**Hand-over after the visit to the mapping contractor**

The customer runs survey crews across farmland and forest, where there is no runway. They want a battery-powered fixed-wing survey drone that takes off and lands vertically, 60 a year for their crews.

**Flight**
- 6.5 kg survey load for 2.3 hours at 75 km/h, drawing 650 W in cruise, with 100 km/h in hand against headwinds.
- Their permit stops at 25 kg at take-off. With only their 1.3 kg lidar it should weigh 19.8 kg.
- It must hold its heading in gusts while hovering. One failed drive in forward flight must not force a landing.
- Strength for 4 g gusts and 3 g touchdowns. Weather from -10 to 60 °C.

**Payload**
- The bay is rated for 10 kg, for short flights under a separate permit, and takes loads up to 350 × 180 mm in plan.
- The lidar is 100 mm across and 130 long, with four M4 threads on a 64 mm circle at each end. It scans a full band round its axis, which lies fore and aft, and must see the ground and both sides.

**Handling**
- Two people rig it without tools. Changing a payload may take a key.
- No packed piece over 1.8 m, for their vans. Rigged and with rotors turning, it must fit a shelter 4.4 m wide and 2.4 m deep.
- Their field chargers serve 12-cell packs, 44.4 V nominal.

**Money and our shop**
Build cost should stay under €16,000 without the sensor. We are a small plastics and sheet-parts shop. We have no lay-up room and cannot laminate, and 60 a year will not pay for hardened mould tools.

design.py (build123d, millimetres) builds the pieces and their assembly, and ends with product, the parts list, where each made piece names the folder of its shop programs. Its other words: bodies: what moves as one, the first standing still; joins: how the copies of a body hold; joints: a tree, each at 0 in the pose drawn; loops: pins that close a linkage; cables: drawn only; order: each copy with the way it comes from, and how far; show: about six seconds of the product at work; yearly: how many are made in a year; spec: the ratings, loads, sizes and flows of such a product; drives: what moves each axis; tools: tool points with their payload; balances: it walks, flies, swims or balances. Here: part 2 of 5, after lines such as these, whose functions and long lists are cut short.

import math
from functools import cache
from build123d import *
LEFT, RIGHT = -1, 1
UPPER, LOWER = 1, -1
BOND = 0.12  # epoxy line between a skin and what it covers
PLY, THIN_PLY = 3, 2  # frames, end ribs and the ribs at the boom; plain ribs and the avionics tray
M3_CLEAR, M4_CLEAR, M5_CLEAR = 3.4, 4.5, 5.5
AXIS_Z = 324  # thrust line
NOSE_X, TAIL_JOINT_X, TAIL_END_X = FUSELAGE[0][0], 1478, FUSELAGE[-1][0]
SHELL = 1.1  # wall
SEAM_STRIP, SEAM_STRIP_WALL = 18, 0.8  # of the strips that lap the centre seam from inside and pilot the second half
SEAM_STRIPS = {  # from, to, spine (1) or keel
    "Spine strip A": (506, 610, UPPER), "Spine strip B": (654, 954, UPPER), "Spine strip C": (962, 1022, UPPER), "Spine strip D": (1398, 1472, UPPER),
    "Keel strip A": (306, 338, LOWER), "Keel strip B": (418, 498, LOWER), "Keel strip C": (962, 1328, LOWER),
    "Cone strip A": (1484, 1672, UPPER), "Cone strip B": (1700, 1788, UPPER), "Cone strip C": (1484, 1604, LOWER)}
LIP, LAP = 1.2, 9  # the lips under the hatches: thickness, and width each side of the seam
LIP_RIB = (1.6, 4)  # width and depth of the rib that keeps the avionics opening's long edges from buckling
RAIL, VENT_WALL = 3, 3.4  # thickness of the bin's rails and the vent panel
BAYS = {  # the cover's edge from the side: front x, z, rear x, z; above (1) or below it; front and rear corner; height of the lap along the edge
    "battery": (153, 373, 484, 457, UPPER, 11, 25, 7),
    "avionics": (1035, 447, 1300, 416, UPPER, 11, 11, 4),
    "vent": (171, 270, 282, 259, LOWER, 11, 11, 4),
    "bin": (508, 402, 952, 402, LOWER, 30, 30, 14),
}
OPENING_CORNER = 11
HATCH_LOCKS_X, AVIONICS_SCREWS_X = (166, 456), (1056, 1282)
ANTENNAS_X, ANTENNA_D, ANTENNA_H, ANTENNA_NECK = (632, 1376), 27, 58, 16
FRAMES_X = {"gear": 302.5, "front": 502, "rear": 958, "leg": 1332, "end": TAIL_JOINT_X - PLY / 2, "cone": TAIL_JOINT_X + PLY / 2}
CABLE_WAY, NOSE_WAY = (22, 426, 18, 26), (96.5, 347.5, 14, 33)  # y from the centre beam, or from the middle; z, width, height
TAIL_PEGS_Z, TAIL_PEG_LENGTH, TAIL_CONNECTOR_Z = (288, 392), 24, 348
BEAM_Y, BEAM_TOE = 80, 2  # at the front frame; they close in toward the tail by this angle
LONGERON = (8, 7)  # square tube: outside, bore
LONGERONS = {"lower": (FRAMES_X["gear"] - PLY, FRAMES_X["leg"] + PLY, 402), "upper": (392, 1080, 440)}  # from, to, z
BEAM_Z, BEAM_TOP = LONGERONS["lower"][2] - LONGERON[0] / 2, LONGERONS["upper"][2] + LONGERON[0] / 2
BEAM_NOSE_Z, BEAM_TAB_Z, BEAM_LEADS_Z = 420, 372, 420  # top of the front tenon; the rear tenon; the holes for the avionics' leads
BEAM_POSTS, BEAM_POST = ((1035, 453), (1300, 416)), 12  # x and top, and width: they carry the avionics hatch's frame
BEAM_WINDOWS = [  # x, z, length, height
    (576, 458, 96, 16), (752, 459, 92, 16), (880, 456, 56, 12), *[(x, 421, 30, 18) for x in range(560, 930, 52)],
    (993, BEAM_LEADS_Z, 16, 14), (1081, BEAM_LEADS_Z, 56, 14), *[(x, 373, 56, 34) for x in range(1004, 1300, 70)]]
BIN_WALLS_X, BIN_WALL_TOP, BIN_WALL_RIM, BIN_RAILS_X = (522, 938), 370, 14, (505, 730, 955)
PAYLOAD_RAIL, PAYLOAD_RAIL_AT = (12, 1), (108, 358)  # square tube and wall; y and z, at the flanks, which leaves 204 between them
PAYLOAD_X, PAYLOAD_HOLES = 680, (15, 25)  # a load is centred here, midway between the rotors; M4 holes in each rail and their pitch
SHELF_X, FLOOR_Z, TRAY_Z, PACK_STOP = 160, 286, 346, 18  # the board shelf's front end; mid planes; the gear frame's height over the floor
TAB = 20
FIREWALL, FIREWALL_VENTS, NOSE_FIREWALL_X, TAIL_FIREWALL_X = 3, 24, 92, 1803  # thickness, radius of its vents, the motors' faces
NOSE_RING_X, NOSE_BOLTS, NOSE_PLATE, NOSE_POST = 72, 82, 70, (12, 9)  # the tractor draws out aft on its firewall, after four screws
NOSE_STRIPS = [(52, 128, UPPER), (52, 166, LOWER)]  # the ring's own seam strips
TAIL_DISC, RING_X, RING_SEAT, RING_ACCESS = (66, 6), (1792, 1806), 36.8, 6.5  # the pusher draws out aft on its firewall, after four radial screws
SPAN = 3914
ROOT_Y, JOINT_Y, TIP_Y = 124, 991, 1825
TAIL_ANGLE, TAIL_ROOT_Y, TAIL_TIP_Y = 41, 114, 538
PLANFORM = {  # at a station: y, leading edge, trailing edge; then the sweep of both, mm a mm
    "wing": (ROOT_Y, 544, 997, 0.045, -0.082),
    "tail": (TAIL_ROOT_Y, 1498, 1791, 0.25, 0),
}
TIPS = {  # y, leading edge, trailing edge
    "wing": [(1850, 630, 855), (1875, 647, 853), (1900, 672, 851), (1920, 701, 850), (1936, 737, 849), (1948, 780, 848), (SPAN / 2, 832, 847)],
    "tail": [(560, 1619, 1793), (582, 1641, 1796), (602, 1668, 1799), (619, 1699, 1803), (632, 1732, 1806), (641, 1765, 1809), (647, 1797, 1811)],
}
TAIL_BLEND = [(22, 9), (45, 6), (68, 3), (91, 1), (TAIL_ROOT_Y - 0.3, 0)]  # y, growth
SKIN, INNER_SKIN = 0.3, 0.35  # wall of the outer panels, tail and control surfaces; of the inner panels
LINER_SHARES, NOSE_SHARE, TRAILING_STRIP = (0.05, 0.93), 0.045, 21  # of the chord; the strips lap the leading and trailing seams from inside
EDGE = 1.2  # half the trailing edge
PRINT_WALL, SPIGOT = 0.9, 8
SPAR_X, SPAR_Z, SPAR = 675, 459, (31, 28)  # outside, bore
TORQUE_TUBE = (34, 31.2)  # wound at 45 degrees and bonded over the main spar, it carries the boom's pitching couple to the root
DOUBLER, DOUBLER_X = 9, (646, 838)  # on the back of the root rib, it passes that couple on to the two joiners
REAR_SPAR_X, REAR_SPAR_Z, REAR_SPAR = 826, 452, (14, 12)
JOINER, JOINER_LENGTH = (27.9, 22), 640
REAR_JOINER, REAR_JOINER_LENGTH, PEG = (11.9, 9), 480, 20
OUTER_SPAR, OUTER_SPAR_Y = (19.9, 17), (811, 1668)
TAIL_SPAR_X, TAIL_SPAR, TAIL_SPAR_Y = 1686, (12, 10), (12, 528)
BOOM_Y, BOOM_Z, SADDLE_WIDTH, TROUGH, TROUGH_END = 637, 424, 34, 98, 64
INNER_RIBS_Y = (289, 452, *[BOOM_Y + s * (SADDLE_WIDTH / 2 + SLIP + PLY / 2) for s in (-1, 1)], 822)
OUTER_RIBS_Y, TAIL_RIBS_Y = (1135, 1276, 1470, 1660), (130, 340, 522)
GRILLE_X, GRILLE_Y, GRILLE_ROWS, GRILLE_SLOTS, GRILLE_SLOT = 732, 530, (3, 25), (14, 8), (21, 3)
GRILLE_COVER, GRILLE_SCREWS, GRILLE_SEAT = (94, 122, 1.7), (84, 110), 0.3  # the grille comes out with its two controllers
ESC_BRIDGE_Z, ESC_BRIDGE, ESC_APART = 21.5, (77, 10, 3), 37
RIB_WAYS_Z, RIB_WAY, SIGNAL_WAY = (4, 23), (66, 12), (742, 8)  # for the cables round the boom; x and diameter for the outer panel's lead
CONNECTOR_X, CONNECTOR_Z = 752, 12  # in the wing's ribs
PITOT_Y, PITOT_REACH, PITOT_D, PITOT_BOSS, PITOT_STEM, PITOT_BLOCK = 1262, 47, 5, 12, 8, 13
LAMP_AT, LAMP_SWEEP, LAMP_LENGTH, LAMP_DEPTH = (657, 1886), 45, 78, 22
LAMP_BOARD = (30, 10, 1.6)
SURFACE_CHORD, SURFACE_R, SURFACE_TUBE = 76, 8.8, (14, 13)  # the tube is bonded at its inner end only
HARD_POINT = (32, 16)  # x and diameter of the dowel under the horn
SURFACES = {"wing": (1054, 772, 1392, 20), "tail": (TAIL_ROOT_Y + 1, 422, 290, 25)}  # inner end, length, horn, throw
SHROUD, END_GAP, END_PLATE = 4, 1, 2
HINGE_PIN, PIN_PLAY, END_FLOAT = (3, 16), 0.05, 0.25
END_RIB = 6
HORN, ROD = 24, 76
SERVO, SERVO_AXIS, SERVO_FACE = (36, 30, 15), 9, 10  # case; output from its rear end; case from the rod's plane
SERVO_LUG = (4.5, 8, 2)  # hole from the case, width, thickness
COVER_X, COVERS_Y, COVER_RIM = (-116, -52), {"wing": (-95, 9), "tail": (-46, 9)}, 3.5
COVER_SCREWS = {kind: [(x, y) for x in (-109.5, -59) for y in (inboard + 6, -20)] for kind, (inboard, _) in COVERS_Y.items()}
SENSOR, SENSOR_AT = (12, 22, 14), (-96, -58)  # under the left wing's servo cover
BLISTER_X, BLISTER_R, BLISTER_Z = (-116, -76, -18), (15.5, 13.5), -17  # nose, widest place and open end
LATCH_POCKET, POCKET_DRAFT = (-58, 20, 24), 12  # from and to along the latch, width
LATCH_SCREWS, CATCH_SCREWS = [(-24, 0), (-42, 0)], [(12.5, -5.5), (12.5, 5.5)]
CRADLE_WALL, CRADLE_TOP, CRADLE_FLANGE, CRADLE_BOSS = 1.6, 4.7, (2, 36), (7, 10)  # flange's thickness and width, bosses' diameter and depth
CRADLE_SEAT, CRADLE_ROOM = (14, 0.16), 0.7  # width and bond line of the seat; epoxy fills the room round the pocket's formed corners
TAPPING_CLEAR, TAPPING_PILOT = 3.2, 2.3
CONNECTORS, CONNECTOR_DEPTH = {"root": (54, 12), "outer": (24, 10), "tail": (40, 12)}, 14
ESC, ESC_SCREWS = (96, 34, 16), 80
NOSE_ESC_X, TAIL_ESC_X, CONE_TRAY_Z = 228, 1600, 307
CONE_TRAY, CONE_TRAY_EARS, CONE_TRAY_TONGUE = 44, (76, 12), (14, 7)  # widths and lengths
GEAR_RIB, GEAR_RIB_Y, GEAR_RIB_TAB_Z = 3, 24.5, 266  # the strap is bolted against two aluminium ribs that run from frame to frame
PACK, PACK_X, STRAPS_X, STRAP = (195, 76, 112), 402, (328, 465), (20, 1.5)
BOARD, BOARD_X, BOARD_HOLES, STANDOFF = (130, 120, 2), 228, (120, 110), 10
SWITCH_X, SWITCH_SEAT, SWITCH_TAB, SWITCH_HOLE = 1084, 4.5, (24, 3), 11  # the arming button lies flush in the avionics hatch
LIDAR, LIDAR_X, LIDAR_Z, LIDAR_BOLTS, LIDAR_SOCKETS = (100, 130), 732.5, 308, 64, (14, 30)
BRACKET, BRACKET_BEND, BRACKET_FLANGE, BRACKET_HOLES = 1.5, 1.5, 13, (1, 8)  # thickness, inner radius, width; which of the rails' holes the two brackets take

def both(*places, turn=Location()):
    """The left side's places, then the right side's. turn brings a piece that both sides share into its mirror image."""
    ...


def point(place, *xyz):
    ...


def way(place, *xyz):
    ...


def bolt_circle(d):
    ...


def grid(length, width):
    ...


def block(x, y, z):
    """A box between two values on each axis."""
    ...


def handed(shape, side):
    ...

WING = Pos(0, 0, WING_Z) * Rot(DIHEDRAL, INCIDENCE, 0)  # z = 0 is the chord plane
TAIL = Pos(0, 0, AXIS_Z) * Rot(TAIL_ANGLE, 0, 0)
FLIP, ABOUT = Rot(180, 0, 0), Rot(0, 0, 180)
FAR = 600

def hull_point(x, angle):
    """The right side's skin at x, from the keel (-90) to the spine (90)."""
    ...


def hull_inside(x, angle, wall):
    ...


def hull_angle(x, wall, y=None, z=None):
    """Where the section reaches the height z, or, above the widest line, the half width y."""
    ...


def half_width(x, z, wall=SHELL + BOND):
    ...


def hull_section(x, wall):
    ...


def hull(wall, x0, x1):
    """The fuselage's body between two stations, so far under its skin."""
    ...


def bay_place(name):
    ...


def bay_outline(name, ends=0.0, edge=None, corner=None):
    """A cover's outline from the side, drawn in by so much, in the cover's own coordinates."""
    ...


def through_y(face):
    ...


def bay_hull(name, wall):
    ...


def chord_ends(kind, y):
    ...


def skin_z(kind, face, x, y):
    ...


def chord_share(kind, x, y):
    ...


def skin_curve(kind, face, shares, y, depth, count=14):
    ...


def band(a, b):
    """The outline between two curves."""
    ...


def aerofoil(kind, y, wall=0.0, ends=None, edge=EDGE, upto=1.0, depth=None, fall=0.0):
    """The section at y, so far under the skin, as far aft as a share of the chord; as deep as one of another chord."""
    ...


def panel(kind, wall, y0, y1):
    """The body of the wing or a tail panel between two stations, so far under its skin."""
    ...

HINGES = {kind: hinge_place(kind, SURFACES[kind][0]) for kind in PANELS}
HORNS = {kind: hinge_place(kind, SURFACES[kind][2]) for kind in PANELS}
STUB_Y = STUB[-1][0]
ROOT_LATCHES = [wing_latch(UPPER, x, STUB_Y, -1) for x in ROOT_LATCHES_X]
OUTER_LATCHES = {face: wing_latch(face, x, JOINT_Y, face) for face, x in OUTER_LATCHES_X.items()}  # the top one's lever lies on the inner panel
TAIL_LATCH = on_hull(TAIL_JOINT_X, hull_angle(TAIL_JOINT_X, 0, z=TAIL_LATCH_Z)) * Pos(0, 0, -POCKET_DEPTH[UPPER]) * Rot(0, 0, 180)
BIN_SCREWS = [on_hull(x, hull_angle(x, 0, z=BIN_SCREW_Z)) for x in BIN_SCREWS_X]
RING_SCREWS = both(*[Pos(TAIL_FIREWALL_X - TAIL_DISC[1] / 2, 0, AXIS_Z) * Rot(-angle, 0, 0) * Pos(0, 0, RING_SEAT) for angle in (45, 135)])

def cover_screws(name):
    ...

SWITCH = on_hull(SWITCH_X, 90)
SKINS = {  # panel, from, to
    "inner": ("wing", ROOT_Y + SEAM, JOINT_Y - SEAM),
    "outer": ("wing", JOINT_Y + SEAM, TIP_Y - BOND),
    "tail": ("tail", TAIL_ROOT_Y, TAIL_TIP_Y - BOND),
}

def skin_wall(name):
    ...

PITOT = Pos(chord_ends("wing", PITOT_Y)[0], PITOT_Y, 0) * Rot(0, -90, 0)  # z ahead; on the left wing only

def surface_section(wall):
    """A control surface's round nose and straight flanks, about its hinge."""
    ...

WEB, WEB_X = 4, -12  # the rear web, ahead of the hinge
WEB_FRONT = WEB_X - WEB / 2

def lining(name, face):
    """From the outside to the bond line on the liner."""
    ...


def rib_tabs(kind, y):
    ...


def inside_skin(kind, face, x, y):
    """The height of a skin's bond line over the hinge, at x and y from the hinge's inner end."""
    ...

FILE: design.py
RIBS = {  # skin, station, thickness
    "Stub rib": ("stub", STUB_Y - SHELL - BOND - PLY / 2, PLY),
    "Root rib": ("inner", STUB_Y + PLY / 2, PLY),
    **{f"Inner rib {letter}": ("inner", y, PLY if letter in "BCD" else THIN_PLY) for letter, y in zip("ABCDE", INNER_RIBS_Y)},
    "End rib": ("inner", JOINT_Y - PLY / 2, PLY),
    "Outer root rib": ("outer", JOINT_Y + PLY / 2, PLY),
    **{f"Outer rib {letter}": ("outer", y, THIN_PLY) for letter, y in zip("ABCD", OUTER_RIBS_Y)},
    **{f"Tail rib {letter}": ("tail", y, THIN_PLY) for letter, y in zip("ABC", TAIL_RIBS_Y)},
}
END_RIBS = {  # the tubes that pass it, and its connector
    "Stub rib": (JOINER, REAR_JOINER, "root"), "Root rib": (SPAR, REAR_SPAR, "root"), "End rib": (OUTER_SPAR, REAR_SPAR, "outer"), "Outer root rib": (OUTER_SPAR, REAR_SPAR, "outer")}
HINGE_RIB_X = (-34, -10, 15, 40, 58)
STUB_RELIEF = 1  # the stub rib is bonded by its face, clear of the shell's formed corners


def rib_place(name):
    part, y, _ = RIBS[name]
    return (TAIL if part == "tail" else WING) * Pos(0, y, 0)


def in_wing(x, y, z):
    p = point(WING.inverse(), x, y, z)
    return p.X, p.Z


def rib_window(part, y, x0, x1):
    """A lightening hole along the section's mean line."""
    tops, bottoms = ([skin_z(SKINS[part][0], face, x, y) - face * lining(part, face) for x in (x0 + 6, x1 - 6)] for face in (UPPER, LOWER))
    z0, z1 = ((a + b) / 2 for a, b in zip(tops, bottoms))
    with BuildSketch() as window:
        with Locations(((x0 + x1) / 2, (z0 + z1) / 2)):
            SlotOverall(x1 - x0, min(a - b for a, b in zip(tops, bottoms)) - 9, rotation=math.degrees(math.atan2(z1 - z0, x1 - x0)))
    return window.face()


def pocket_notch(floor, normal, wall):
    """The room that a latch pocket takes out of a rib or frame."""
    half = LATCH_POCKET[2] / 2 + wall + 0.6
    with BuildSketch() as gap:
        with Locations(Location(floor, math.degrees(math.atan2(normal[1], normal[0])) - 90)):
            Polygon((-half, -wall - 0.7), (half, -wall - 0.7), (half + 5, 22), (-half - 5, 22), align=None)
    return gap.face()


def rib_face(outline):
    return Plane.XZ.offset(-outline.center().Y).to_local_coords(Face(outline))


def make_end_rib(name):
    part, y, thick = RIBS[name]
    main, rear, connector = END_RIBS[name]
    wall = SHELL + STUB_RELIEF if part == "stub" else skin_wall(part)
    with BuildPart() as rib:
        with BuildSketch(Plane.XZ):
            add(rib_face(aerofoil("wing", y + thick / 2, wall + BOND, upto=LINER_SHARES[1])))
            if part == "stub":
                x0, x1 = chord_ends("wing", y)[0] + 30, 860
                with Locations(((x0 + x1) / 2, 0)):
                    Rectangle(x1 - x0, 200, mode=Mode.INTERSECT)
            for x, z, tube in ((SPAR_X, SPAR_Z, main), (REAR_SPAR_X, REAR_SPAR_Z, rear)):
                with Locations(in_wing(x, y, z)):
                    Circle(tube[0] / 2 + 0.1, mode=Mode.SUBTRACT)
            with Locations((CONNECTOR_X, CONNECTOR_Z)):
                RectangleRounded(*[size + 0.4 for size in CONNECTORS[connector]], 3.2, mode=Mode.SUBTRACT)
            for latch in ROOT_LATCHES if connector == "root" else OUTER_LATCHES.values():
                place = WING.inverse() * latch
                normal = way(place, 0, 0, 1)
                add(pocket_notch((place.position.X, place.position.Z), (normal.X, normal.Z), wall), mode=Mode.SUBTRACT)
        extrude(amount=thick / 2, both=True)
    return rib.part


def make_rib(name):
    """It lies between the liners, and its tabs in their slots set its station."""
    part, y, thick = RIBS[name]
    kind, far, boom = SKINS[part][0], y + thick / 2, y in INNER_RIBS_Y[2:4]
    lead, trail = chord_ends(kind, far)
    end = trail - 68 if part == "inner" else trail - SURFACE_CHORD + WEB_FRONT - BOND
    shares = LINER_SHARES[0], LINER_SHARES[1] if part == "inner" else chord_share(kind, end + 5, far)
    with BuildPart() as rib:
        with BuildSketch(Plane.XZ):
            add(rib_face(band(*[skin_curve(kind, face, shares, far, lining(part, face)) for face in (UPPER, LOWER)])))
            for face in (UPPER,) if boom else (UPPER, LOWER):
                for x in rib_tabs(kind, y):
                    tab = [chord_share(kind, x + s * TAB / 2, far) for s in (-1, 1)]
                    add(rib_face(band(*[skin_curve(kind, face, tab, far, depth, 3) for depth in (skin_wall(part) + 0.5, lining(part, face) + 1)])))
            if part != "inner":
                with Locations((end, 0)):
                    Rectangle(40, 100, align=(Align.MIN, Align.CENTER), mode=Mode.SUBTRACT)
            if part == "tail":
                holes, windows = [((TAIL_SPAR_X, 0), TAIL_SPAR)], [(lead + 24, TAIL_SPAR_X - 14)]
            else:
                holes = [(in_wing(SPAR_X, y, SPAR_Z), TORQUE_TUBE if y < BOOM_Y else SPAR if part == "inner" else OUTER_SPAR)]
                windows = [(lead + 30, SPAR_X - 24), (SPAR_X + 24, min(REAR_SPAR_X - 16, end - 9))]
            if part == "inner":
                holes.append((in_wing(REAR_SPAR_X, y, REAR_SPAR_Z), REAR_SPAR))
                windows.append((REAR_SPAR_X + 16, end))
            for at, tube in holes:
                with Locations(at):
                    Circle(tube[0] / 2 + 0.1, mode=Mode.SUBTRACT)
            if y in INNER_RIBS_Y[1:4]:
                windows.pop(1)
                with Locations((GRILLE_X, RIB_WAYS_Z[boom])):
                    SlotOverall(*RIB_WAY, mode=Mode.SUBTRACT)
                if not boom:
                    with Locations((SIGNAL_WAY[0], RIB_WAYS_Z[1])):
                        Circle(SIGNAL_WAY[1] / 2, mode=Mode.SUBTRACT)
            add([rib_window(part, y, a, b) for a, b in windows if b - a > 32], mode=Mode.SUBTRACT)
        extrude(amount=thick / 2, both=True)
    return rib.part


DOUBLER_Y = STUB_Y + PLY + BOND, STUB_Y + PLY + BOND + DOUBLER


def make_root_doubler():
    """A hub on the main spar, with an arm above the connector and a longer one that runs on under the latch and the rear spar."""
    far, (width, high) = DOUBLER_Y[1], CONNECTORS["root"]
    shares = [chord_share("wing", x, far) for x in DOUBLER_X]
    with BuildPart() as doubler:
        with BuildSketch(Plane.XZ):
            add(rib_face(band(*[skin_curve("wing", face, shares, far, lining("inner", face)) for face in (UPPER, LOWER)])))
            with Locations(in_wing(SPAR_X, sum(DOUBLER_Y) / 2, SPAR_Z)):
                Circle(SPAR[0] / 2 + 0.15, mode=Mode.SUBTRACT)
            with Locations((CONNECTOR_X, CONNECTOR_Z)):
                RectangleRounded(width + 7, high + 7, 6.5, mode=Mode.SUBTRACT)
                with Locations((width / 2, 1 - high / 2)):
                    RectangleRounded(100, 40, 2, align=(Align.MIN, Align.MIN), mode=Mode.SUBTRACT)
        extrude(amount=DOUBLER / 2, both=True)
    return doubler.part


def make_hinge_rib():
    with BuildPart() as rib:
        with BuildSketch(Plane.XZ):
            with BuildLine():
                upper, lower = (Spline(*[(x, inside_skin("wing", face, x, -END_GAP)) for x in HINGE_RIB_X]) for face in (UPPER, LOWER))
                Line(upper @ 0, lower @ 0)
                Line(upper @ 1, lower @ 1)
            make_face()
            Circle(HINGE_PIN[0] / 2 + 0.05, mode=Mode.SUBTRACT)
        extrude(amount=END_RIB / 2, both=True)
    return rib.part


def tabbed(x0, x1, tabs, reach):
    """Tenons that stand out of a plate's edge."""
    return [Pos((x0 + x1) / 2, y) * Face.make_rect(x1 - x0 + 2 * reach, TAB) for y in tabs]


def hull_outline(x, wall=SHELL + BOND):
    return Plane.YZ.offset(x).to_local_coords(Face(hull_section(x, wall)))


FLOOR_TABS, SHELF_TABS = (-GEAR_RIB_Y, GEAR_RIB_Y), (-56, 56)
FRAME_WINDOWS = {  # y, z, width, height, corner
    "gear": [(s * NOSE_WAY[0], *NOSE_WAY[1:], 4) for s in (-1, 1)],
    "front": [(s * 55, 342, 94, 88, 22) for s in (-1, 1)] + [(s * 59, 275, 34, 22, 10) for s in (-1, 1)] + [(0, 438, 128, 72, 24)],
    "rear": [(0, 303, 170, 66, 30), (0, 372, 200, 30, 14), (0, 432, 100, 56, 22)],
    "leg": [(0, 317, 116, 36, 17), (0, 386, 76, 56, 22)],
    "end": [(0, 316, 64, 26, 12), (0, 372, 56, 14, 6)],
}
STRAP_Y = PACK[1] + 0.5
LONGERON_OFFSET = PLY / 2 + BOND + LONGERON[0] / 2


def beam_y(x):
    return BEAM_Y - (x - FRAMES_X["front"]) * math.tan(math.radians(BEAM_TOE))


BEAM = Pos(0, beam_y(0), 0) * Rot(0, 0, -BEAM_TOE)  # x along the right beam


def along_beam(x):
    return x / math.cos(math.radians(BEAM_TOE))


def beam_slots(name):
    """Where the right beam and its longerons pass a frame: y, bottom, width, height. The two middle frames are slotted from above."""
    x, side = FRAMES_X[name], LONGERON[0]
    bottom, top = {"gear": (BEAM_Z, BEAM_NOSE_Z), "leg": grown((BEAM_TAB_Z, BEAM_TAB_Z), TAB / 2)}.get(name, (BEAM_Z, FAR))
    return [(beam_y(x), bottom - 0.1, PLY + 0.4, top - bottom + 0.2),
            *[(beam_y(x) + LONGERON_OFFSET, z - side / 2 - 0.1, side + 0.4, side + 0.2) for x0, x1, z in LONGERONS.values() if x0 < x < x1]]


def make_frame(name):
    """The gear frame stands over the front feet, and is open above the packs' stop."""
    x = FRAMES_X[name]
    joint, ahead = name in ("end", "cone"), name in ("gear", "front")
    with BuildPart() as former:
        with BuildSketch(Plane.YZ):
            add(hull_outline(x + (-PLY if ahead else PLY) / 2))
            for y, z, width, height, corner in FRAME_WINDOWS["end" if joint else name]:
                with Locations((y, z)):
                    RectangleRounded(width, height, corner, mode=Mode.SUBTRACT)
            if name == "gear":
                with Locations((0, FLOOR_Z + PLY / 2 + PACK_STOP)):
                    RectangleRounded(2 * STRAP_Y + 2, FAR, 20, align=(Align.CENTER, Align.MIN), mode=Mode.SUBTRACT)
                with Locations((0, BEAM_NOSE_Z + 4)):
                    Rectangle(FAR, FAR, align=(Align.CENTER, Align.MIN), mode=Mode.SUBTRACT)
                add(battery_lip_notches(), mode=Mode.SUBTRACT)
                with Locations(*[(y, FLOOR_Z) for y in SHELF_TABS]):
                    Rectangle(TAB + 0.2, PLY + 0.2, mode=Mode.SUBTRACT)
            if name in ("front", "rear"):
                with Locations(*[(s * (beam_y(x) + CABLE_WAY[0]), CABLE_WAY[1]) for s in (-1, 1)]):
                    RectangleRounded(*CABLE_WAY[2:], 3, mode=Mode.SUBTRACT)
            if ahead:
                with Locations(*[(s * GEAR_RIB_Y, GEAR_RIB_TAB_Z) for s in (-1, 1)]):
                    Rectangle(GEAR_RIB + 0.2, TAB + 0.2, mode=Mode.SUBTRACT)
            if not joint:
                z, thick = (FLOOR_Z, PLY) if ahead else (TRAY_Z, THIN_PLY)
                with Locations(*[(y, z) for y in FLOOR_TABS]):
                    Rectangle(TAB + 0.2, thick + 0.2, mode=Mode.SUBTRACT)
                for y, bottom, width, height in beam_slots(name):
                    with Locations((-y, bottom), (y, bottom)):
                        Rectangle(width, height, align=(Align.CENTER, Align.MIN), mode=Mode.SUBTRACT)
            else:
                with Locations((0, TAIL_CONNECTOR_Z)):
                    RectangleRounded(*[size + 0.4 for size in CONNECTORS["tail"]], 3.2, mode=Mode.SUBTRACT)
                with Locations(*[(0, z) for z in TAIL_PEGS_Z]):
                    Circle(REAR_JOINER[0] / 2 + 0.1, mode=Mode.SUBTRACT)
                if name == "cone":
                    with Locations((0, CONE_TRAY_Z)):
                        Rectangle(CONE_TRAY_EARS[0] + 0.4, PLY + 0.3, mode=Mode.SUBTRACT)
                for latch in both(TAIL_LATCH):
                    normal = way(latch, 0, 0, 1)
                    add(pocket_notch((latch.position.Y, latch.position.Z), (normal.Y, normal.Z), SHELL + 0.3), mode=Mode.SUBTRACT)
        extrude(amount=PLY / 2, both=True)
    return former.part


def battery_lip_notches():
    """The gear frame's horns back the lip of the battery hatch, and stay clear of the hatch itself."""
    x0, z0, x1, z1, *_, lap = BAYS["battery"]
    x = FRAMES_X["gear"] - PLY / 2
    with BuildSketch() as notches:
        with Locations((0, z0 + (z1 - z0) * (x - x0) / (x1 - x0) - lap - 1)):
            Rectangle(FAR, 30, align=(Align.CENTER, Align.MIN))
        add(hull_outline(x, SHELL + LIP + 2 * BOND), mode=Mode.SUBTRACT)
    return notches.sketch


def under_shell(x, wall):
    """Where the beam's outer face comes so near to the skin: along the beam, and z."""
    return along_beam(x), hull_inside(x, hull_angle(x, wall, y=beam_y(x) + PLY / 2), wall).Z


def make_centre_beam():
    """A shallow web beside the packs; over the bin it rises to the shell and holds the joiners; behind the bin it stands on the tray."""
    (_, gear), (_, behind), (leg, _) = (grown((along_beam(FRAMES_X[name]),) * 2, PLY / 2 + 0.1) for name in ("gear", "rear", "leg"))
    start, end = (along_beam(x) for x in LONGERONS["upper"][:2])
    wall, tray = SHELL + BOND, TRAY_Z + THIN_PLY / 2 + BOND
    stations = [FRAMES_X["front"] - PLY / 2 + (FRAMES_X["rear"] - FRAMES_X["front"] + PLY) * k / 6 for k in range(7)]
    with BuildPart() as beam:
        with BuildSketch(Plane.XZ):
            with BuildLine():
                top = Spline(*[under_shell(x, wall) for x in stations])
                Polyline(top @ 1, ((top @ 1).X + 24, BEAM_TOP), (end, BEAM_TOP), (leg, BEAM_Z + LONGERON[0]), (leg, tray), (behind, tray), (behind, BEAM_Z), (gear - PLY, BEAM_Z),
                         (gear - PLY, BEAM_NOSE_Z), (gear, BEAM_NOSE_Z), (start, BEAM_TOP), ((top @ 0).X - 12, BEAM_TOP), top @ 0)
            make_face()
            for x, z in BEAM_POSTS:
                with Locations((along_beam(x), z)):
                    Rectangle(BEAM_POST, z - BEAM_Z, align=(Align.CENTER, Align.MAX))
            with Locations((leg, BEAM_TAB_Z)):
                Rectangle(2 * PLY, TAB)
            for x, z, d in ((SPAR_X, SPAR_Z, JOINER[0]), (REAR_SPAR_X, REAR_SPAR_Z, REAR_JOINER[0])):
                with Locations((along_beam(x), z)):
                    Circle(d / 2 + 0.15, mode=Mode.SUBTRACT)
            for x, z, length, height in BEAM_WINDOWS:
                with Locations((along_beam(x), z)):
                    SlotOverall(length, height, mode=Mode.SUBTRACT)
        extrude(amount=PLY / 2, both=True)
    return beam.part


def longeron_length(name):
    return round(LONGERONS[name][1] - LONGERONS[name][0])


def longeron_place(name):
    x, _, z = LONGERONS[name]
    return BEAM * Pos(along_beam(x), LONGERON_OFFSET, z)


def make_longeron(name):
    with BuildPart() as tube:
        with BuildSketch(Plane.YZ):
            Rectangle(LONGERON[0], LONGERON[0])
            Rectangle(LONGERON[1], LONGERON[1], mode=Mode.SUBTRACT)
        extrude(amount=longeron_length(name))
    return tube.part


def deck_outline(x0, x1, z, thick):
    """A level plate that meets the shell on both sides."""
    stations = [x0 + (x1 - x0) * k / 8 for k in range(9)]
    edge = [(x, min(half_width(x, z + s * thick / 2) for s in (-1, 1))) for x in stations]
    with BuildSketch() as outline:
        with BuildLine():
            right, left = Spline(*edge), Spline(*[(x, -y) for x, y in edge])
            Line(right @ 0, left @ 0)
            Line(right @ 1, left @ 1)
        make_face()
    return outline.face()


FLOOR_X = FRAMES_X["gear"] + PLY / 2, FRAMES_X["front"] - PLY / 2


def make_battery_floor():
    with BuildPart() as floor:
        with BuildSketch():
            add(deck_outline(*FLOOR_X, FLOOR_Z, PLY))
            add(tabbed(*FLOOR_X, FLOOR_TABS, PLY))
            with Locations(*[(x, s * (STRAP_Y + STRAP[1] / 2)) for x in STRAPS_X for s in (-1, 1)]):
                Rectangle(STRAP[0] + 2, STRAP[1] + 1.5, mode=Mode.SUBTRACT)
            with Locations((sum(FLOOR_X) / 2, 0)):
                RectangleRounded(164, 36, 12, mode=Mode.SUBTRACT)
            with Locations(*[(sum(STRAPS_X) / 2, s * 54) for s in (-1, 1)]):
                RectangleRounded(104, 38, 12, mode=Mode.SUBTRACT)
        extrude(amount=PLY / 2, both=True)
    return floor.part


def make_board_shelf():
    x1 = FRAMES_X["gear"] - PLY / 2
    with BuildPart() as shelf:
        with BuildSketch():
            add(deck_outline(SHELF_X, x1, FLOOR_Z, PLY))
            add(tabbed(x1 - 1, x1 + 1, SHELF_TABS, PLY - 1))
            with Locations(*[(BOARD_X + x, y) for x, y in grid(*BOARD_HOLES)], *[(NOSE_ESC_X + s * ESC_SCREWS / 2, 0) for s in (-1, 1)]):
                Circle(M3_CLEAR / 2, mode=Mode.SUBTRACT)
            with Locations((BOARD_X, -36), (BOARD_X, 36)):
                RectangleRounded(104, 44, 16, mode=Mode.SUBTRACT)
        extrude(amount=PLY / 2, both=True)
    return shelf.part


def make_avionics_tray():
    x0, x1 = FRAMES_X["rear"] + PLY / 2, FRAMES_X["leg"] - PLY / 2
    with BuildPart() as tray:
        with BuildSketch():
            add(deck_outline(x0, x1, TRAY_Z, THIN_PLY))
            add(tabbed(x0, x1, FLOOR_TABS, PLY))
            for x in range(1008, 1300, 90):
                for near_edge, far_edge in ((26, beam_y(x) - 6), (beam_y(x) + 7, half_width(x + 38, TRAY_Z) - 7)):
                    with Locations(*[(x, s * (near_edge + far_edge) / 2) for s in (-1, 1)]):
                        RectangleRounded(76, round(far_edge - near_edge), 7, mode=Mode.SUBTRACT)
        extrude(amount=THIN_PLY / 2, both=True)
    return tray.part


BULKHEAD_X = (TAIL_SPAR_X - 10, TAIL_SPAR_X + 10)


def make_cone_tray():
    """A drawer: its ears lie in the cone's frame and its tongue in the bulkhead. The fuselage shuts it in."""
    x0, x1 = TAIL_JOINT_X + 0.1, BULKHEAD_X[0] + 0.4
    with BuildPart() as tray:
        with BuildSketch():
            for width, length, x in ((CONE_TRAY, x1 - x0, x0), (*CONE_TRAY_EARS, x0), (*CONE_TRAY_TONGUE, x1)):
                with Locations((x, 0)):
                    Rectangle(length, width, align=(Align.MIN, Align.CENTER))
            with Locations(*[(TAIL_ESC_X + s * ESC_SCREWS / 2, 0) for s in (-1, 1)]):
                Circle(M3_CLEAR / 2, mode=Mode.SUBTRACT)
            with Locations((TAIL_ESC_X, 0)):
                SlotOverall(56, 20, mode=Mode.SUBTRACT)
        extrude(amount=PLY / 2, both=True)
    return tray.part


def make_bin_wall(x):
    """A hoop in the tub, with a bar from rail to rail."""
    with BuildSketch() as window:
        add(hull_outline(x, SHELL + BIN_WALL_RIM))
        with Locations((0, BIN_WALL_TOP - BIN_WALL_RIM)):
            RectangleRounded(2 * (PAYLOAD_RAIL_AT[0] - BIN_WALL_RIM), 200, 16, align=(Align.CENTER, Align.MAX), mode=Mode.INTERSECT)
    with BuildPart() as wall:
        with BuildSketch(Plane.YZ):
            add(hull_outline(x + PLY / 2))
            with Locations((0, BIN_WALL_TOP + 100)):
                Rectangle(300, 200, mode=Mode.SUBTRACT)
            add(window.sketch, mode=Mode.SUBTRACT)
            with Locations(*[(s * PAYLOAD_RAIL_AT[0], PAYLOAD_RAIL_AT[1]) for s in (-1, 1)]):
                Rectangle(PAYLOAD_RAIL[0] + 0.2, PAYLOAD_RAIL[0] + 0.2, mode=Mode.SUBTRACT)
        extrude(amount=PLY / 2, both=True)
    return wall.part


# Printed nylon fittings

LAMP = Pos(*LAMP_AT, 2.5) * Rot(0, 0, LAMP_SWEEP)  # x along the leading edge, y out of it


def tip_rows(kind):
    y = TIP_Y if kind == "wing" else TAIL_TIP_Y
    return [(y, *chord_ends(kind, y)), *TIPS[kind]]


@cache
def tip_body(kind):
    return Solid.make_loft([aerofoil(kind, y, 0, ends) for y, *ends in tip_rows(kind)])


def tip_room(kind, wall):
    rows = tip_rows(kind)
    return Solid.make_loft([aerofoil(kind, y + 2 * (y == rows[0][0]), wall, (a + 2, b), upto=0.88) for y, a, b in rows[:6]])


def lamp_room(grow):
    with BuildPart() as room:
        with BuildSketch():
            with Locations((0, 20 - LAMP_DEPTH)):
                RectangleRounded(LAMP_LENGTH + 2 * grow, 40 + 2 * grow, 14 + grow)
        extrude(amount=30, both=True)
    return LAMP * room.solid()


def hinge_bore(kind, y0, y1, d):
    return HINGES[kind] * Solid.make_cylinder(d / 2, y1 - y0, Plane((0, y0, 0), z_dir=(0, 1, 0)))


@cache
def tip(kind):
    y0, lead, trail = tip_rows(kind)[0]
    length, web = SURFACES[kind][1], trail - SURFACE_CHORD + WEB_X - 3
    with BuildPart() as cap:
        add(tip_body(kind))
        add(panel(kind, SKIN + BOND, y0 - SPIGOT, y0 + 1) & block((0, web), (0, SPAN), (-50, 50)))
        room = tip_room(kind, PRINT_WALL)
        if kind == "wing":
            room = room.cut(lamp_room(PRINT_WALL + 0.5), HINGES[kind] * block((4 - PRINT_WALL, 120), (0, length + END_GAP + PRINT_WALL), (-40, 40)))
        add(room, mode=Mode.SUBTRACT)
        add(panel(kind, 2, y0 - SPIGOT - 1, y0 + 5) & block((lead + 12, web - 3), (0, SPAN), (-50, 50)), mode=Mode.SUBTRACT)
        add(hinge_bore(kind, length + END_GAP, length + 12, 7.4))
        add(hinge_bore(kind, length, length + END_GAP + 6, HINGE_PIN[0] + 0.1), mode=Mode.SUBTRACT)
        if kind == "wing":
            add([HINGES[kind] * block((4, 120), (0, length + END_GAP), (-40, 40)), lamp_room(0)], mode=Mode.SUBTRACT)
            with Locations(LAMP * Pos(0, -LAMP_DEPTH, 0) * Rot(90, 0, 0)):
                Cylinder(3, 10, mode=Mode.SUBTRACT)
    return cap.part


def make_wing_tip(side):
    return handed(tip("wing"), side)


def make_tail_tip():
    return handed(tip("tail"), RIGHT)


def make_lamp_lens(side):
    with BuildPart() as lens:
        add(tip_body("wing") & lamp_room(-BOND))
        add(tip_room("wing", 1.6) & lamp_room(-2), mode=Mode.SUBTRACT)
        add(LAMP * block((-LAMP_BOARD[0] / 2 - 1, LAMP_BOARD[0] / 2 + 1), (-LAMP_DEPTH - 1, 5 - LAMP_DEPTH), (-5.6, 5.6)), mode=Mode.SUBTRACT)
    return handed(lens.part, side)


def make_pitot_block():
    lead = chord_ends("wing", PITOT_Y)[0]
    with BuildPart() as holder:
        add(panel("wing", 2 * SKIN + 2 * BOND, PITOT_Y - 11, PITOT_Y + 11) & block((lead + 2, lead + PITOT_BLOCK), (0, SPAN), (-50, 50)))
        with Locations(PITOT):
            Cylinder(PITOT_STEM / 2 + 0.1, 60, mode=Mode.SUBTRACT)
    return handed(holder.part, LEFT)


TAIL_LEAD_X = TAIL_SPAR_X - 22


def tail_blend(wall):
    sections = []
    for y, grow in TAIL_BLEND:
        lead, trail = chord_ends("tail", y)
        sections.append(aerofoil("tail", y - 1.5 * wall, wall - grow, (lead, trail - grow), EDGE - 0.7 * grow, upto=0.9 if wall else 1))
    return Solid.make_loft(sections)


@cache
def tail_root():
    top = TAIL_BLEND[-1][0]
    web = PLANFORM["tail"][2] - SURFACE_CHORD + WEB_X - 3
    with BuildPart() as root:
        add(tail_blend(0))
        add(tail_blend(PRINT_WALL + 0.2), mode=Mode.SUBTRACT)
        add(panel("tail", SKIN + BOND, top - 1, top + SPIGOT) & block((0, web), (0, FAR), (-50, 50)))
        add([Solid.make_cylinder(TAIL_SPAR[0] / 2 + 2, top - 31, Plane((TAIL_SPAR_X, 30, 0), z_dir=(0, 1, 0))), hinge_bore("tail", -END_GAP - 9, -END_GAP - 1, 7.4)])
        add(panel("tail", 2, top, top + SPIGOT + 1) & block((1512, TAIL_SPAR_X - 9), (0, FAR), (-50, 50)), mode=Mode.SUBTRACT)
        add(TAIL.inverse() * hull(-BOND, 1440, TAIL_END_X + 10), mode=Mode.SUBTRACT)
        with BuildSketch(Plane.XZ):
            with Locations((TAIL_SPAR_X, 0)):
                Circle(TAIL_SPAR[0] / 2 + 0.1)
            with Locations((TAIL_LEAD_X, 0)):
                Circle(5)
        extrude(amount=-top - SPIGOT - 1, mode=Mode.SUBTRACT)
        add(hinge_bore("tail", -END_GAP - 6, 0, HINGE_PIN[0] + 0.1), mode=Mode.SUBTRACT)
    return root.part


def make_tail_root(side):
    return handed(tail_root(), side)


def make_tail_bulkhead():
    x0, x1 = BULKHEAD_X
    room = hull(SHELL + BOND, x0 - 40, x1 + 40) & block((x0, x1), (-FAR, FAR), (0, FAR))
    with BuildPart() as bulkhead:
        add(room)
        add(hull(SHELL + BOND + 2.5, x0 - 40, x1 + 40), mode=Mode.SUBTRACT)
        sockets = [place * Pos(TAIL_SPAR_X, 0, 0) * Rot(-90, 0, 0) for place in (TAIL, TAIL * Rot(180 - 2 * TAIL_ANGLE, 0, 0))]
        spokes = [place * Solid.make_cylinder(TAIL_SPAR[0] / 2 + 3, 70) for place in sockets]
        post = block((x0 + 0.5, x1 - 0.5), (-2, 2), (250, AXIS_Z)).fuse(block((x0 + 0.5, x1 - 0.5), (-10, 10), (CONE_TRAY_Z - 4.5, AXIS_Z + 9)))
        add(post.fuse(*spokes) & hull(SHELL + BOND + 1, x0 - 40, x1 + 40))
        add([place * Solid.make_cylinder(TAIL_SPAR[0] / 2 + 0.1, 70, Plane.XY.offset(TAIL_SPAR_Y[0])) for place in sockets], mode=Mode.SUBTRACT)
        with Locations((x0, 0, CONE_TRAY_Z)):
            Box(2 * CONE_TRAY_TONGUE[1] + 2, CONE_TRAY_TONGUE[0] + 0.4, PLY + 0.3, mode=Mode.SUBTRACT)
    return bulkhead.part


def make_tail_motor_ring():
    """The firewall slides in from behind, and its shoulder takes the thrust."""
    d, thick = TAIL_DISC
    with BuildPart() as ring:
        add(hull(SHELL + BOND, RING_X[0] - 60, TAIL_END_X + 10) & block(RING_X, (-FAR, FAR), (0, FAR)))
        with Locations(Pos(TAIL_FIREWALL_X - thick, 0, AXIS_Z) * Rot(0, 90, 0)):
            Cylinder(d / 2 + 0.2, 20, align=(Align.CENTER, Align.CENTER, Align.MIN), mode=Mode.SUBTRACT)
            Cylinder(d / 2 - 2.3, 20, mode=Mode.SUBTRACT)
        with Locations(*RING_SCREWS):
            Cylinder(M3_CLEAR / 2, 14, mode=Mode.SUBTRACT)
            Cylinder(RING_ACCESS / 2, 5, align=(Align.CENTER, Align.CENTER, Align.MIN), mode=Mode.SUBTRACT)
    return ring.part


def seam_form(name, wall):
    x0, x1, _ = SEAM_STRIPS[name]
    return hull(SHELL + BOND + wall, x0 - 20 - wall, x1 + 20 + wall)


def make_seam_strip(name):
    x0, x1, face = SEAM_STRIPS[name]
    with BuildPart() as strip:
        add(seam_form(name, 0) & block((x0, x1), grown((0, 0), SEAM_STRIP / 2), (AXIS_Z, AXIS_Z + face * 200)))
        add(seam_form(name, SEAM_STRIP_WALL), mode=Mode.SUBTRACT)
    return strip.part


NOSE_POSTS = [Pos(NOSE_FIREWALL_X, y, AXIS_Z + z) * Rot(0, 90, 0) for y, z in bolt_circle(NOSE_BOLTS)]

def make_nose_ring():
    """The thrust presses the firewall on its four posts, and wedges it into the nose. The posts keep the motor's heat from the bond."""
    x1, (length, width), half = NOSE_FIREWALL_X, NOSE_POST, SEAM_STRIP / 2
    outside, inside, thin = (hull(SHELL + BOND + wall, NOSE_X - 10 - wall, 190 + wall) for wall in (0, 2, PRINT_WALL))
    with BuildPart() as ring:
        add(block((NOSE_RING_X, x1), (-FAR, FAR), (0, FAR)).cut(inside))
        add([block((a, b), (-half, half), (AXIS_Z, AXIS_Z + face * 200)).cut(thin) for a, b, face in NOSE_STRIPS])
        add([Pos(0, 0, AXIS_Z) * Rot(angle, 0, 0) * block((x1 - length, x1), (-width / 2, width / 2), (NOSE_BOLTS / 2 - 5, 90)) for angle in range(45, 360, 90)])
        add(outside, mode=Mode.INTERSECT)
        with Locations(*NOSE_POSTS):
            Cylinder(2, 2 * length + 2, mode=Mode.SUBTRACT)
    return ring.part


def make_cradle(screws, wall, back, lean=0.0):
    """A trough under a pocket, for the screws of a latch or catch. Its flange bears on the back of the rib or frame, level with the bail."""
    toward, floor = math.copysign(1, back), -wall - CRADLE_SEAT[1]
    (thick, width), (boss, deep), slope = CRADLE_FLANGE, CRADLE_BOSS, math.tan(math.radians(POCKET_DRAFT))
    half = LATCH_POCKET[2] / 2 - floor * math.tan(math.radians(45 - POCKET_DRAFT / 2))
    rib = Rot(0, lean, 0) * Pos(back + toward * BOND, 0, 0)

    def trough(grow, top):
        flare = half + grow + slope * (top - floor)
        return Polygon((-half - grow, floor - grow), (half + grow, floor - grow), (flare, top), (-flare, top), align=None)

    with BuildPart() as cradle:
        with BuildSketch(Plane.YZ):
            add(trough(CRADLE_ROOM + CRADLE_WALL, CRADLE_TOP))
        extrude(amount=screws[-1][0] + toward * (boss / 2 + 1))
        add(rib * block((0, toward * thick), (-width / 2, width / 2), (floor - 5, CRADLE_TOP + 2)) & block((-20, 20), (-FAR, FAR), (-FAR, CRADLE_TOP)))
        with Locations(*[(*at, floor) for at in screws]):
            Cylinder(boss / 2, deep, align=(Align.CENTER, Align.CENTER, Align.MAX))
            Cylinder(TAPPING_PILOT / 2, 2 * deep + 2, mode=Mode.SUBTRACT)
        with BuildSketch(Plane.YZ):
            add(trough(CRADLE_ROOM, CRADLE_TOP + 1))
            with Locations((0, floor)):
                Rectangle(CRADLE_SEAT[0], 2 * CRADLE_ROOM, align=(Align.CENTER, Align.MAX), mode=Mode.SUBTRACT)
        extrude(amount=60, both=True, mode=Mode.SUBTRACT)
        add(rib * block((0, -toward * 20), (-FAR, FAR), (-30, 30)), mode=Mode.SUBTRACT)
    return cradle.part


TAIL_LEAN, TAIL_SET_BACK = math.degrees(math.asin(way(TAIL_LATCH, 0, 0, 1).X)), TAIL_LATCH.position.X - TAIL_JOINT_X
CRADLES = {  # screws, the wall over it, the back of its rib, and that face's lean
    "Latch cradle": (LATCH_SCREWS, INNER_SKIN, -PLY), "Catch cradle": (CATCH_SCREWS, INNER_SKIN, PLY), "Stub cradle": (CATCH_SCREWS, SHELL, PLY + SHELL + BOND),
    "Cone cradle": (LATCH_SCREWS, SHELL, TAIL_SET_BACK - PLY, TAIL_LEAN), "End cradle": (CATCH_SCREWS, SHELL, TAIL_SET_BACK + PLY, TAIL_LEAN)}


def make_hard_point():
    x, d = HARD_POINT
    with BuildPart() as plug:
        extrude(Plane.XZ * surface_section(SKIN + BOND), amount=d, both=True)
        with Locations((x, 0)):
            Cylinder(d / 2, 30, mode=Mode.INTERSECT)
    return plug.part


def make_surface_end():
    with BuildPart() as plug:
        with BuildSketch(Plane.XZ):
            add(surface_section(0))
        extrude(amount=-END_PLATE)
        with BuildSketch(Plane.XZ.offset(-END_PLATE)):
            Circle(SURFACE_TUBE[1] / 2 - 0.1)
        extrude(amount=-15)
        chamfer(plug.faces().sort_by(Axis.Y)[-1].edges(), 0.6)
        with BuildSketch(Plane.XZ):
            Circle(3.5)
        extrude(amount=END_GAP - END_FLOAT)
        with Locations(Rot(90, 0, 0)):
            Cylinder((HINGE_PIN[0] + PIN_PLAY) / 2, 40, mode=Mode.SUBTRACT)
    return plug.part


HORN_WIDTH = 6


def make_control_horn():
    with BuildPart() as horn:
        with BuildSketch(Plane.XZ):
            Polygon((5, -7), (-4.2, 2 - HORN), (3.5, -HORN - 3), (34, -7), align=None)
            with Locations((0, -HORN)):
                Circle(4.8)
        extrude(amount=HORN_WIDTH / 2, both=True)
        with BuildSketch(Plane.XZ):
            add(surface_section(-BOND - 1.6))
            with Locations((23, -10)):
                Rectangle(36, 20, mode=Mode.INTERSECT)
        extrude(amount=10, both=True)
        with BuildSketch(Plane.XZ):
            add(surface_section(-BOND))
            with Locations((0, -HORN)):
                Circle(2)
        extrude(amount=12, both=True, mode=Mode.SUBTRACT)
    return horn.part


SERVO_X, SERVO_Y, SERVO_Z = (SERVO_AXIS - ROD - SERVO[0], SERVO_AXIS - ROD), (-SERVO_FACE - SERVO[1], -SERVO_FACE), SERVO[2] / 2
SERVO_LUGS = [(x, SERVO_Y[0] + 10) for x in (SERVO_X[0] - SERVO_LUG[0], SERVO_X[1] + SERVO_LUG[0])]
COVER_SEAT = -10.4


def by_horn(kind, wall):
    """The panel round a servo, in the horn's coordinates."""
    y = SURFACES[kind][2]
    return HORNS[kind].inverse() * panel(kind, wall, y - 130, y + 50)


def cover_prism(kind, grow, top=-SERVO_Z):
    (x0, x1), (y0, y1) = grown(COVER_X, grow), grown(COVERS_Y[kind], grow)
    with BuildPart() as prism:
        with BuildSketch(Plane.XY.offset(top)):
            with Locations(((x0 + x1) / 2, (y0 + y1) / 2)):
                RectangleRounded(x1 - x0, y1 - y0, 5 + grow)
        extrude(amount=-30)
    return prism.solid()


def lug_outline(grow):
    with BuildSketch() as lugs:
        SlotCenterPoint((Vector(SERVO_LUGS[0]) + SERVO_LUGS[1]) / 2, SERVO_LUGS[1], SERVO_LUG[1] + 2 * grow)
    return lugs.face()


def grown(span, by):
    return span[0] - by, span[1] + by


@cache
def servo_frame(kind):
    """The servo's lugs are screwed up against two bosses. The wing's frame has a shelf for the airspeed sensor."""
    pocket, seat, roof = grown(SERVO_X, 0.2), SERVO_LUG[2] / 2, SERVO_Z + 1.2
    with BuildPart() as holder:
        add(by_horn(kind, SKIN + BOND) & cover_prism(kind, COVER_RIM, 1.5 - SERVO_Z))
        add(block(grown(SERVO_X, 1.6), grown(SERVO_Y, 1.6), (-SERVO_Z, roof)))
        with Locations(*[(*at, -SERVO_Z) for at in COVER_SCREWS[kind]]):
            Cylinder(3.5, 9, align=(Align.CENTER, Align.CENTER, Align.MIN))
        with Locations(*[(*at, seat) for at in SERVO_LUGS]):
            Cylinder(SERVO_LUG[1] / 2, roof - seat, align=(Align.CENTER, Align.CENTER, Align.MIN))
        if kind == "wing":
            add(block(grown(SENSOR_AT[:1] * 2, SENSOR[0] / 2), (SENSOR_AT[1] - SENSOR[1] / 2, SERVO_Y[0]), (SERVO_Z - 0.4, roof)))
            add(block(pocket, (COVERS_Y[kind][0] + 3, SERVO_Y[0] - 4), (-20, 0)), mode=Mode.SUBTRACT)
        add([cover_prism(kind, 0.3), block(pocket, grown(SERVO_Y, 0.2), (-20, SERVO_Z + 0.1))], mode=Mode.SUBTRACT)
        extrude(Pos(0, 0, seat) * lug_outline(0.3), amount=20, dir=(0, 0, -1), mode=Mode.SUBTRACT)
        add(block((-ROD - 12, -ROD + 11), (-SERVO_FACE - 1, 6), (-20, 6)), mode=Mode.SUBTRACT)
        add(block((-ROD - 12, -ROD - 6), (SERVO_Y[0] - 5, SERVO_Y[0] + 1), (-20, 3.5)), mode=Mode.SUBTRACT)  # the lead
        with Locations(*COVER_SCREWS[kind], *SERVO_LUGS):
            Cylinder(TAPPING_PILOT / 2, 30, mode=Mode.SUBTRACT)
    return holder.part


def make_servo_frame(kind, side):
    return handed(servo_frame(kind), side)


def blister(wall):
    (nose, widest, end), (r, rear) = BLISTER_X, BLISTER_R
    with BuildPart() as body:
        with BuildSketch():
            with Locations((widest, 0)):
                Ellipse(widest - nose - 2 * wall, r - wall)
                Rectangle(FAR, 2 * r, align=(Align.MAX, Align.MIN), mode=Mode.INTERSECT)
            Polygon((widest, 0), (end + wall, 0), (end + wall, rear - wall), (widest, r - wall), align=None)
        revolve(axis=Axis.X)
    return Pos(0, 0, BLISTER_Z) * Rot(90, 0, 0) * body.solid()


@cache
def servo_cover(kind):
    seats = [Pos(*at, COVER_SEAT) * FLIP for at in COVER_SCREWS[kind]]
    with BuildPart() as cover:
        add(blister(0) & block((-FAR, 0), (-50, 50), (-50, -SERVO_Z - 0.5)))
        add(by_horn(kind, -BOND).cut(cover_prism(kind, -0.5)), mode=Mode.SUBTRACT)
        add(by_horn(kind, 0) & cover_prism(kind, 0))
        add((by_horn(kind, 1.1) & cover_prism(kind, -1.2, 0)).cut(*[seat * Solid.make_cylinder(4.2, 30, Plane.XY.offset(-15)) for seat in seats]), mode=Mode.SUBTRACT)
        add(blister(PRINT_WALL + 0.1) & block((-FAR, 0), (-50, 50), (-50, -SERVO_Z - 1.6)), mode=Mode.SUBTRACT)
        add(block((-ROD - 14, COVER_X[1] + 0.3), (-7.5, 5.5), (-15, 0)), mode=Mode.SUBTRACT)
        with Locations(*seats):
            Cylinder(TAPPING_CLEAR / 2, 12, mode=Mode.SUBTRACT)
            Cylinder(3.1, 12, align=(Align.CENTER, Align.CENTER, Align.MIN), mode=Mode.SUBTRACT)
    return cover.part


def make_servo_cover(kind, side):
    return handed(servo_cover(kind), side)


def make_grille_cover():
    """Two bridges carry the lift controllers, fins down over the slots."""
    length, width, thick = GRILLE_COVER
    span, band, deck = ESC_BRIDGE
    with BuildPart() as cover:
        with BuildSketch():
            RectangleRounded(length, width, 6)
            with GridLocations(GRILLE_ROWS[1], GRILLE_SLOTS[1], GRILLE_ROWS[0], GRILLE_SLOTS[0]):
                Rectangle(*GRILLE_SLOT, mode=Mode.SUBTRACT)
        extrude(amount=thick)
        for y in (-ESC_SCREWS / 2, ESC_SCREWS / 2):
            with BuildSketch(Plane.XZ.offset(y)):
                Rectangle(span, ESC_BRIDGE_Z + deck, align=(Align.CENTER, Align.MIN))
                Rectangle(span - 5, ESC_BRIDGE_Z, align=(Align.CENTER, Align.MIN), mode=Mode.SUBTRACT)
            extrude(amount=band / 2, both=True)
        with Locations((0, 0, ESC_BRIDGE_Z)):
            with GridLocations(ESC_APART, ESC_SCREWS, 2, 2):
                Cylinder(M3_CLEAR / 2, 10, mode=Mode.SUBTRACT)
        with GridLocations(*GRILLE_SCREWS, 2, 2):
            Cylinder(TAPPING_CLEAR / 2, 10, mode=Mode.SUBTRACT)
            Cylinder(3.1, 2 * GRILLE_SEAT, mode=Mode.SUBTRACT)
    return cover.part


def make_grille_frame():
    """Bonded inside the skin; the cover lies on its ledge."""
    length, width, ledge = GRILLE_COVER
    floor = INNER_SKIN + BOND
    with BuildPart() as rim:
        with BuildSketch(Plane.XY.offset(floor)):
            RectangleRounded(length + 14, width + 14, 13)
            RectangleRounded(length + 0.6, width + 0.6, 6.3, mode=Mode.SUBTRACT)
        extrude(amount=ledge - floor)
        with BuildSketch(Plane.XY.offset(ledge)):
            RectangleRounded(length + 14, width + 14, 13)
            RectangleRounded(length - 5, width - 5, 16, mode=Mode.SUBTRACT)
        extrude(amount=2)
        with BuildSketch(Plane.XY.offset(ledge)):
            with GridLocations(*GRILLE_SCREWS, 2, 2):
                Circle(3.5)
        extrude(amount=9)
        with GridLocations(*GRILLE_SCREWS, 2, 2):
            Cylinder(TAPPING_PILOT / 2, 30, mode=Mode.SUBTRACT)
    return rim.part


def near(x, wall, reach=60):
    return hull(wall, x - reach, x + reach)


INSERT_DEPTH = SHELL + 0.4


def insert_boss():
    return Solid.make_cylinder(7, 12, Plane.XY.offset(-9))


def lip_ribs(name):
    x0, z0, x1, z1, _, front, rear, lap = BAYS[name]
    width, depth = LIP_RIB
    shelf = block((front, math.hypot(x1 - x0, z1 - z0) - rear), (-FAR / 4, FAR / 4), (0.5 - lap, 0.5 - lap + width))
    return (bay_place(name) * shelf).cut(bay_hull(name, SHELL + BOND + LIP + depth))


def make_hatch_frame(name):
    """Bonded under the edge of the opening; a lug at each end carries the hatch, and a tab the arming switch."""
    lap, screws = BAYS[name][7], cover_screws(name)
    with BuildPart() as lip:
        add(bay_place(name) * through_y(bay_outline(name, -LAP, -lap)))
        add([bay_place(name) * through_y(bay_outline(name, LAP, lap, OPENING_CORNER)), bay_hull(name, SHELL + BOND + LIP)], mode=Mode.SUBTRACT)
        if name == "avionics":
            add(lip_ribs(name))
            with Locations(*both(*[Pos(x, beam_y(x), z + BOND) for x, z in BEAM_POSTS])):
                Box(BEAM_POST, 2 * PLY, 12, align=(Align.CENTER, Align.CENTER, Align.MIN))
        for place, toward in zip(screws, (-1, 1)):
            add([place * block((0, 30 * toward), (-8, 8), (-6, 2)), place * insert_boss()])
        add(bay_hull(name, SHELL + BOND), mode=Mode.INTERSECT)
        if name == "avionics":
            with BuildSketch(Plane(SWITCH).offset(-SWITCH_SEAT)):
                reach = SWITCH_X - AVIONICS_SCREWS_X[0]
                with Locations((-reach / 2, 0)):
                    SlotCenterToCenter(reach, SWITCH_TAB[0])
                Circle(6.15, mode=Mode.SUBTRACT)
            extrude(amount=-SWITCH_TAB[1])
        with Locations(*screws):
            Cylinder(2.5, 30, mode=Mode.SUBTRACT)
    return lip.part


def antenna_z(x):
    return max(hull_point(x + s * ANTENNA_D / 2, 90).Z for s in (-1, 1)) + BOND


ANTENNA_SEAT = 8.5


def make_antenna_seat(x):
    top = antenna_z(x)
    with BuildPart() as seat:
        add(near(x, SHELL + BOND) & block((x - 20, x + 20), (-20, 20), (top - ANTENNA_SEAT, top)))
        add(block(grown((x, x), ANTENNA_NECK / 2), grown((0, 0), ANTENNA_NECK / 2), (top - ANTENNA_SEAT + 1, top)))
        with Locations((x, 0, top)):
            Cylinder(4.2, 30, mode=Mode.SUBTRACT)
    return seat.part


@cache
def bin_rail(k):
    """Bonded above the opening, it hangs down inside the bin's rim."""
    edge, lap = BAYS["bin"][1], BAYS["bin"][7]
    with BuildPart() as rail:
        add(block(grown(BIN_RAILS_X[k:k + 2], -0.2), (100, 140), (edge - lap, edge + lap)))
        add(bay_hull("bin", SHELL + BOND + RAIL), mode=Mode.SUBTRACT)
        add(BIN_SCREWS[k] * insert_boss())
        add(bay_hull("bin", SHELL + BOND), mode=Mode.INTERSECT)
        with Locations(BIN_SCREWS[k]):
            Cylinder(2.5, 30, mode=Mode.SUBTRACT)
    return rail.part


def make_bin_rail(k, side):
    return handed(bin_rail(k), side)


RAIL_HOLES_X = [sum(BIN_WALLS_X) / 2 + PAYLOAD_HOLES[1] * (k - PAYLOAD_HOLES[0] // 2) for k in range(PAYLOAD_HOLES[0])]
RAIL_TOP = PAYLOAD_RAIL_AT[1] + PAYLOAD_RAIL[0] / 2
BRACKET_SCREWS = [(RAIL_HOLES_X[k], s * PAYLOAD_RAIL_AT[0]) for s in (-1, 1) for k in BRACKET_HOLES]
BRACKET_HALF, BRACKET_TOP = PAYLOAD_RAIL_AT[0] - PAYLOAD_RAIL[0] / 2 - 1, RAIL_TOP - LIDAR_Z


def bracket_plate():
    """Seen along the lidar's axis, up to the start of the bend."""
    top, foot = BRACKET_TOP - BRACKET_BEND, LIDAR_BOLTS / 2 - 2
    with BuildSketch() as plate:
        Polygon((-BRACKET_HALF, top), (-BRACKET_HALF, top - 10), (-foot, -foot), (foot, -foot), (BRACKET_HALF, top - 10), (BRACKET_HALF, top), align=None)
        fillet(plate.vertices().group_by(Axis.Y)[0], 8)
        Circle(LIDAR_BOLTS / 2 - 9, mode=Mode.SUBTRACT)
        with Locations(*bolt_circle(LIDAR_BOLTS)):
            Circle(M4_CLEAR / 2, mode=Mode.SUBTRACT)
        with Locations((0, top - 16)):
            SlotOverall(2 * foot - 8, 12, mode=Mode.SUBTRACT)
        with BuildSketch(mode=Mode.SUBTRACT) as windows:
            Polygon((foot + 4, top - 10), (foot + 4, 16 - foot), (BRACKET_HALF - 12, top - 10), align=None)
            fillet(windows.vertices(), 4)
            mirror(about=Plane.YZ)
    return plate.face()


def bracket_flange():
    """Seen from above, from the end of the bend: an ear lies on each rail."""
    start, hole, y = BRACKET + BRACKET_BEND, RAIL_HOLES_X[BRACKET_HOLES[1]] - LIDAR_X, PAYLOAD_RAIL_AT[0]
    with BuildSketch() as flange:
        with Locations((start, 0)):
            Rectangle(BRACKET_FLANGE - start, 2 * BRACKET_HALF, align=(Align.MIN, Align.CENTER))
        with Locations(*[(start + BRACKET, s * (y - 4)) for s in (-1, 1)]):
            RectangleRounded(hole + 7 - start - BRACKET, 22, 3, align=(Align.MIN, Align.CENTER))
        with Locations((hole, -y), (hole, y)):
            Circle(M4_CLEAR / 2, mode=Mode.SUBTRACT)
    return flange.face()


def make_lidar_bracket():
    """Bent aluminium sheet. One at each end of the lidar hangs it between the rails, so that its weight bends neither."""
    outer = BRACKET + BRACKET_BEND
    with BuildPart() as bracket:
        extrude(Plane.YZ * bracket_plate(), amount=BRACKET, dir=(1, 0, 0))
        with BuildSketch(Plane.XZ):
            with Locations((outer, BRACKET_TOP - BRACKET_BEND)):
                Circle(outer)
                Circle(BRACKET_BEND, mode=Mode.SUBTRACT)
                Rectangle(outer, outer, align=(Align.MAX, Align.MIN), mode=Mode.INTERSECT)
        extrude(amount=BRACKET_HALF, both=True)
        extrude(Pos(0, 0, BRACKET_TOP) * bracket_flange(), amount=BRACKET, dir=(0, 0, 1))
    return bracket.part
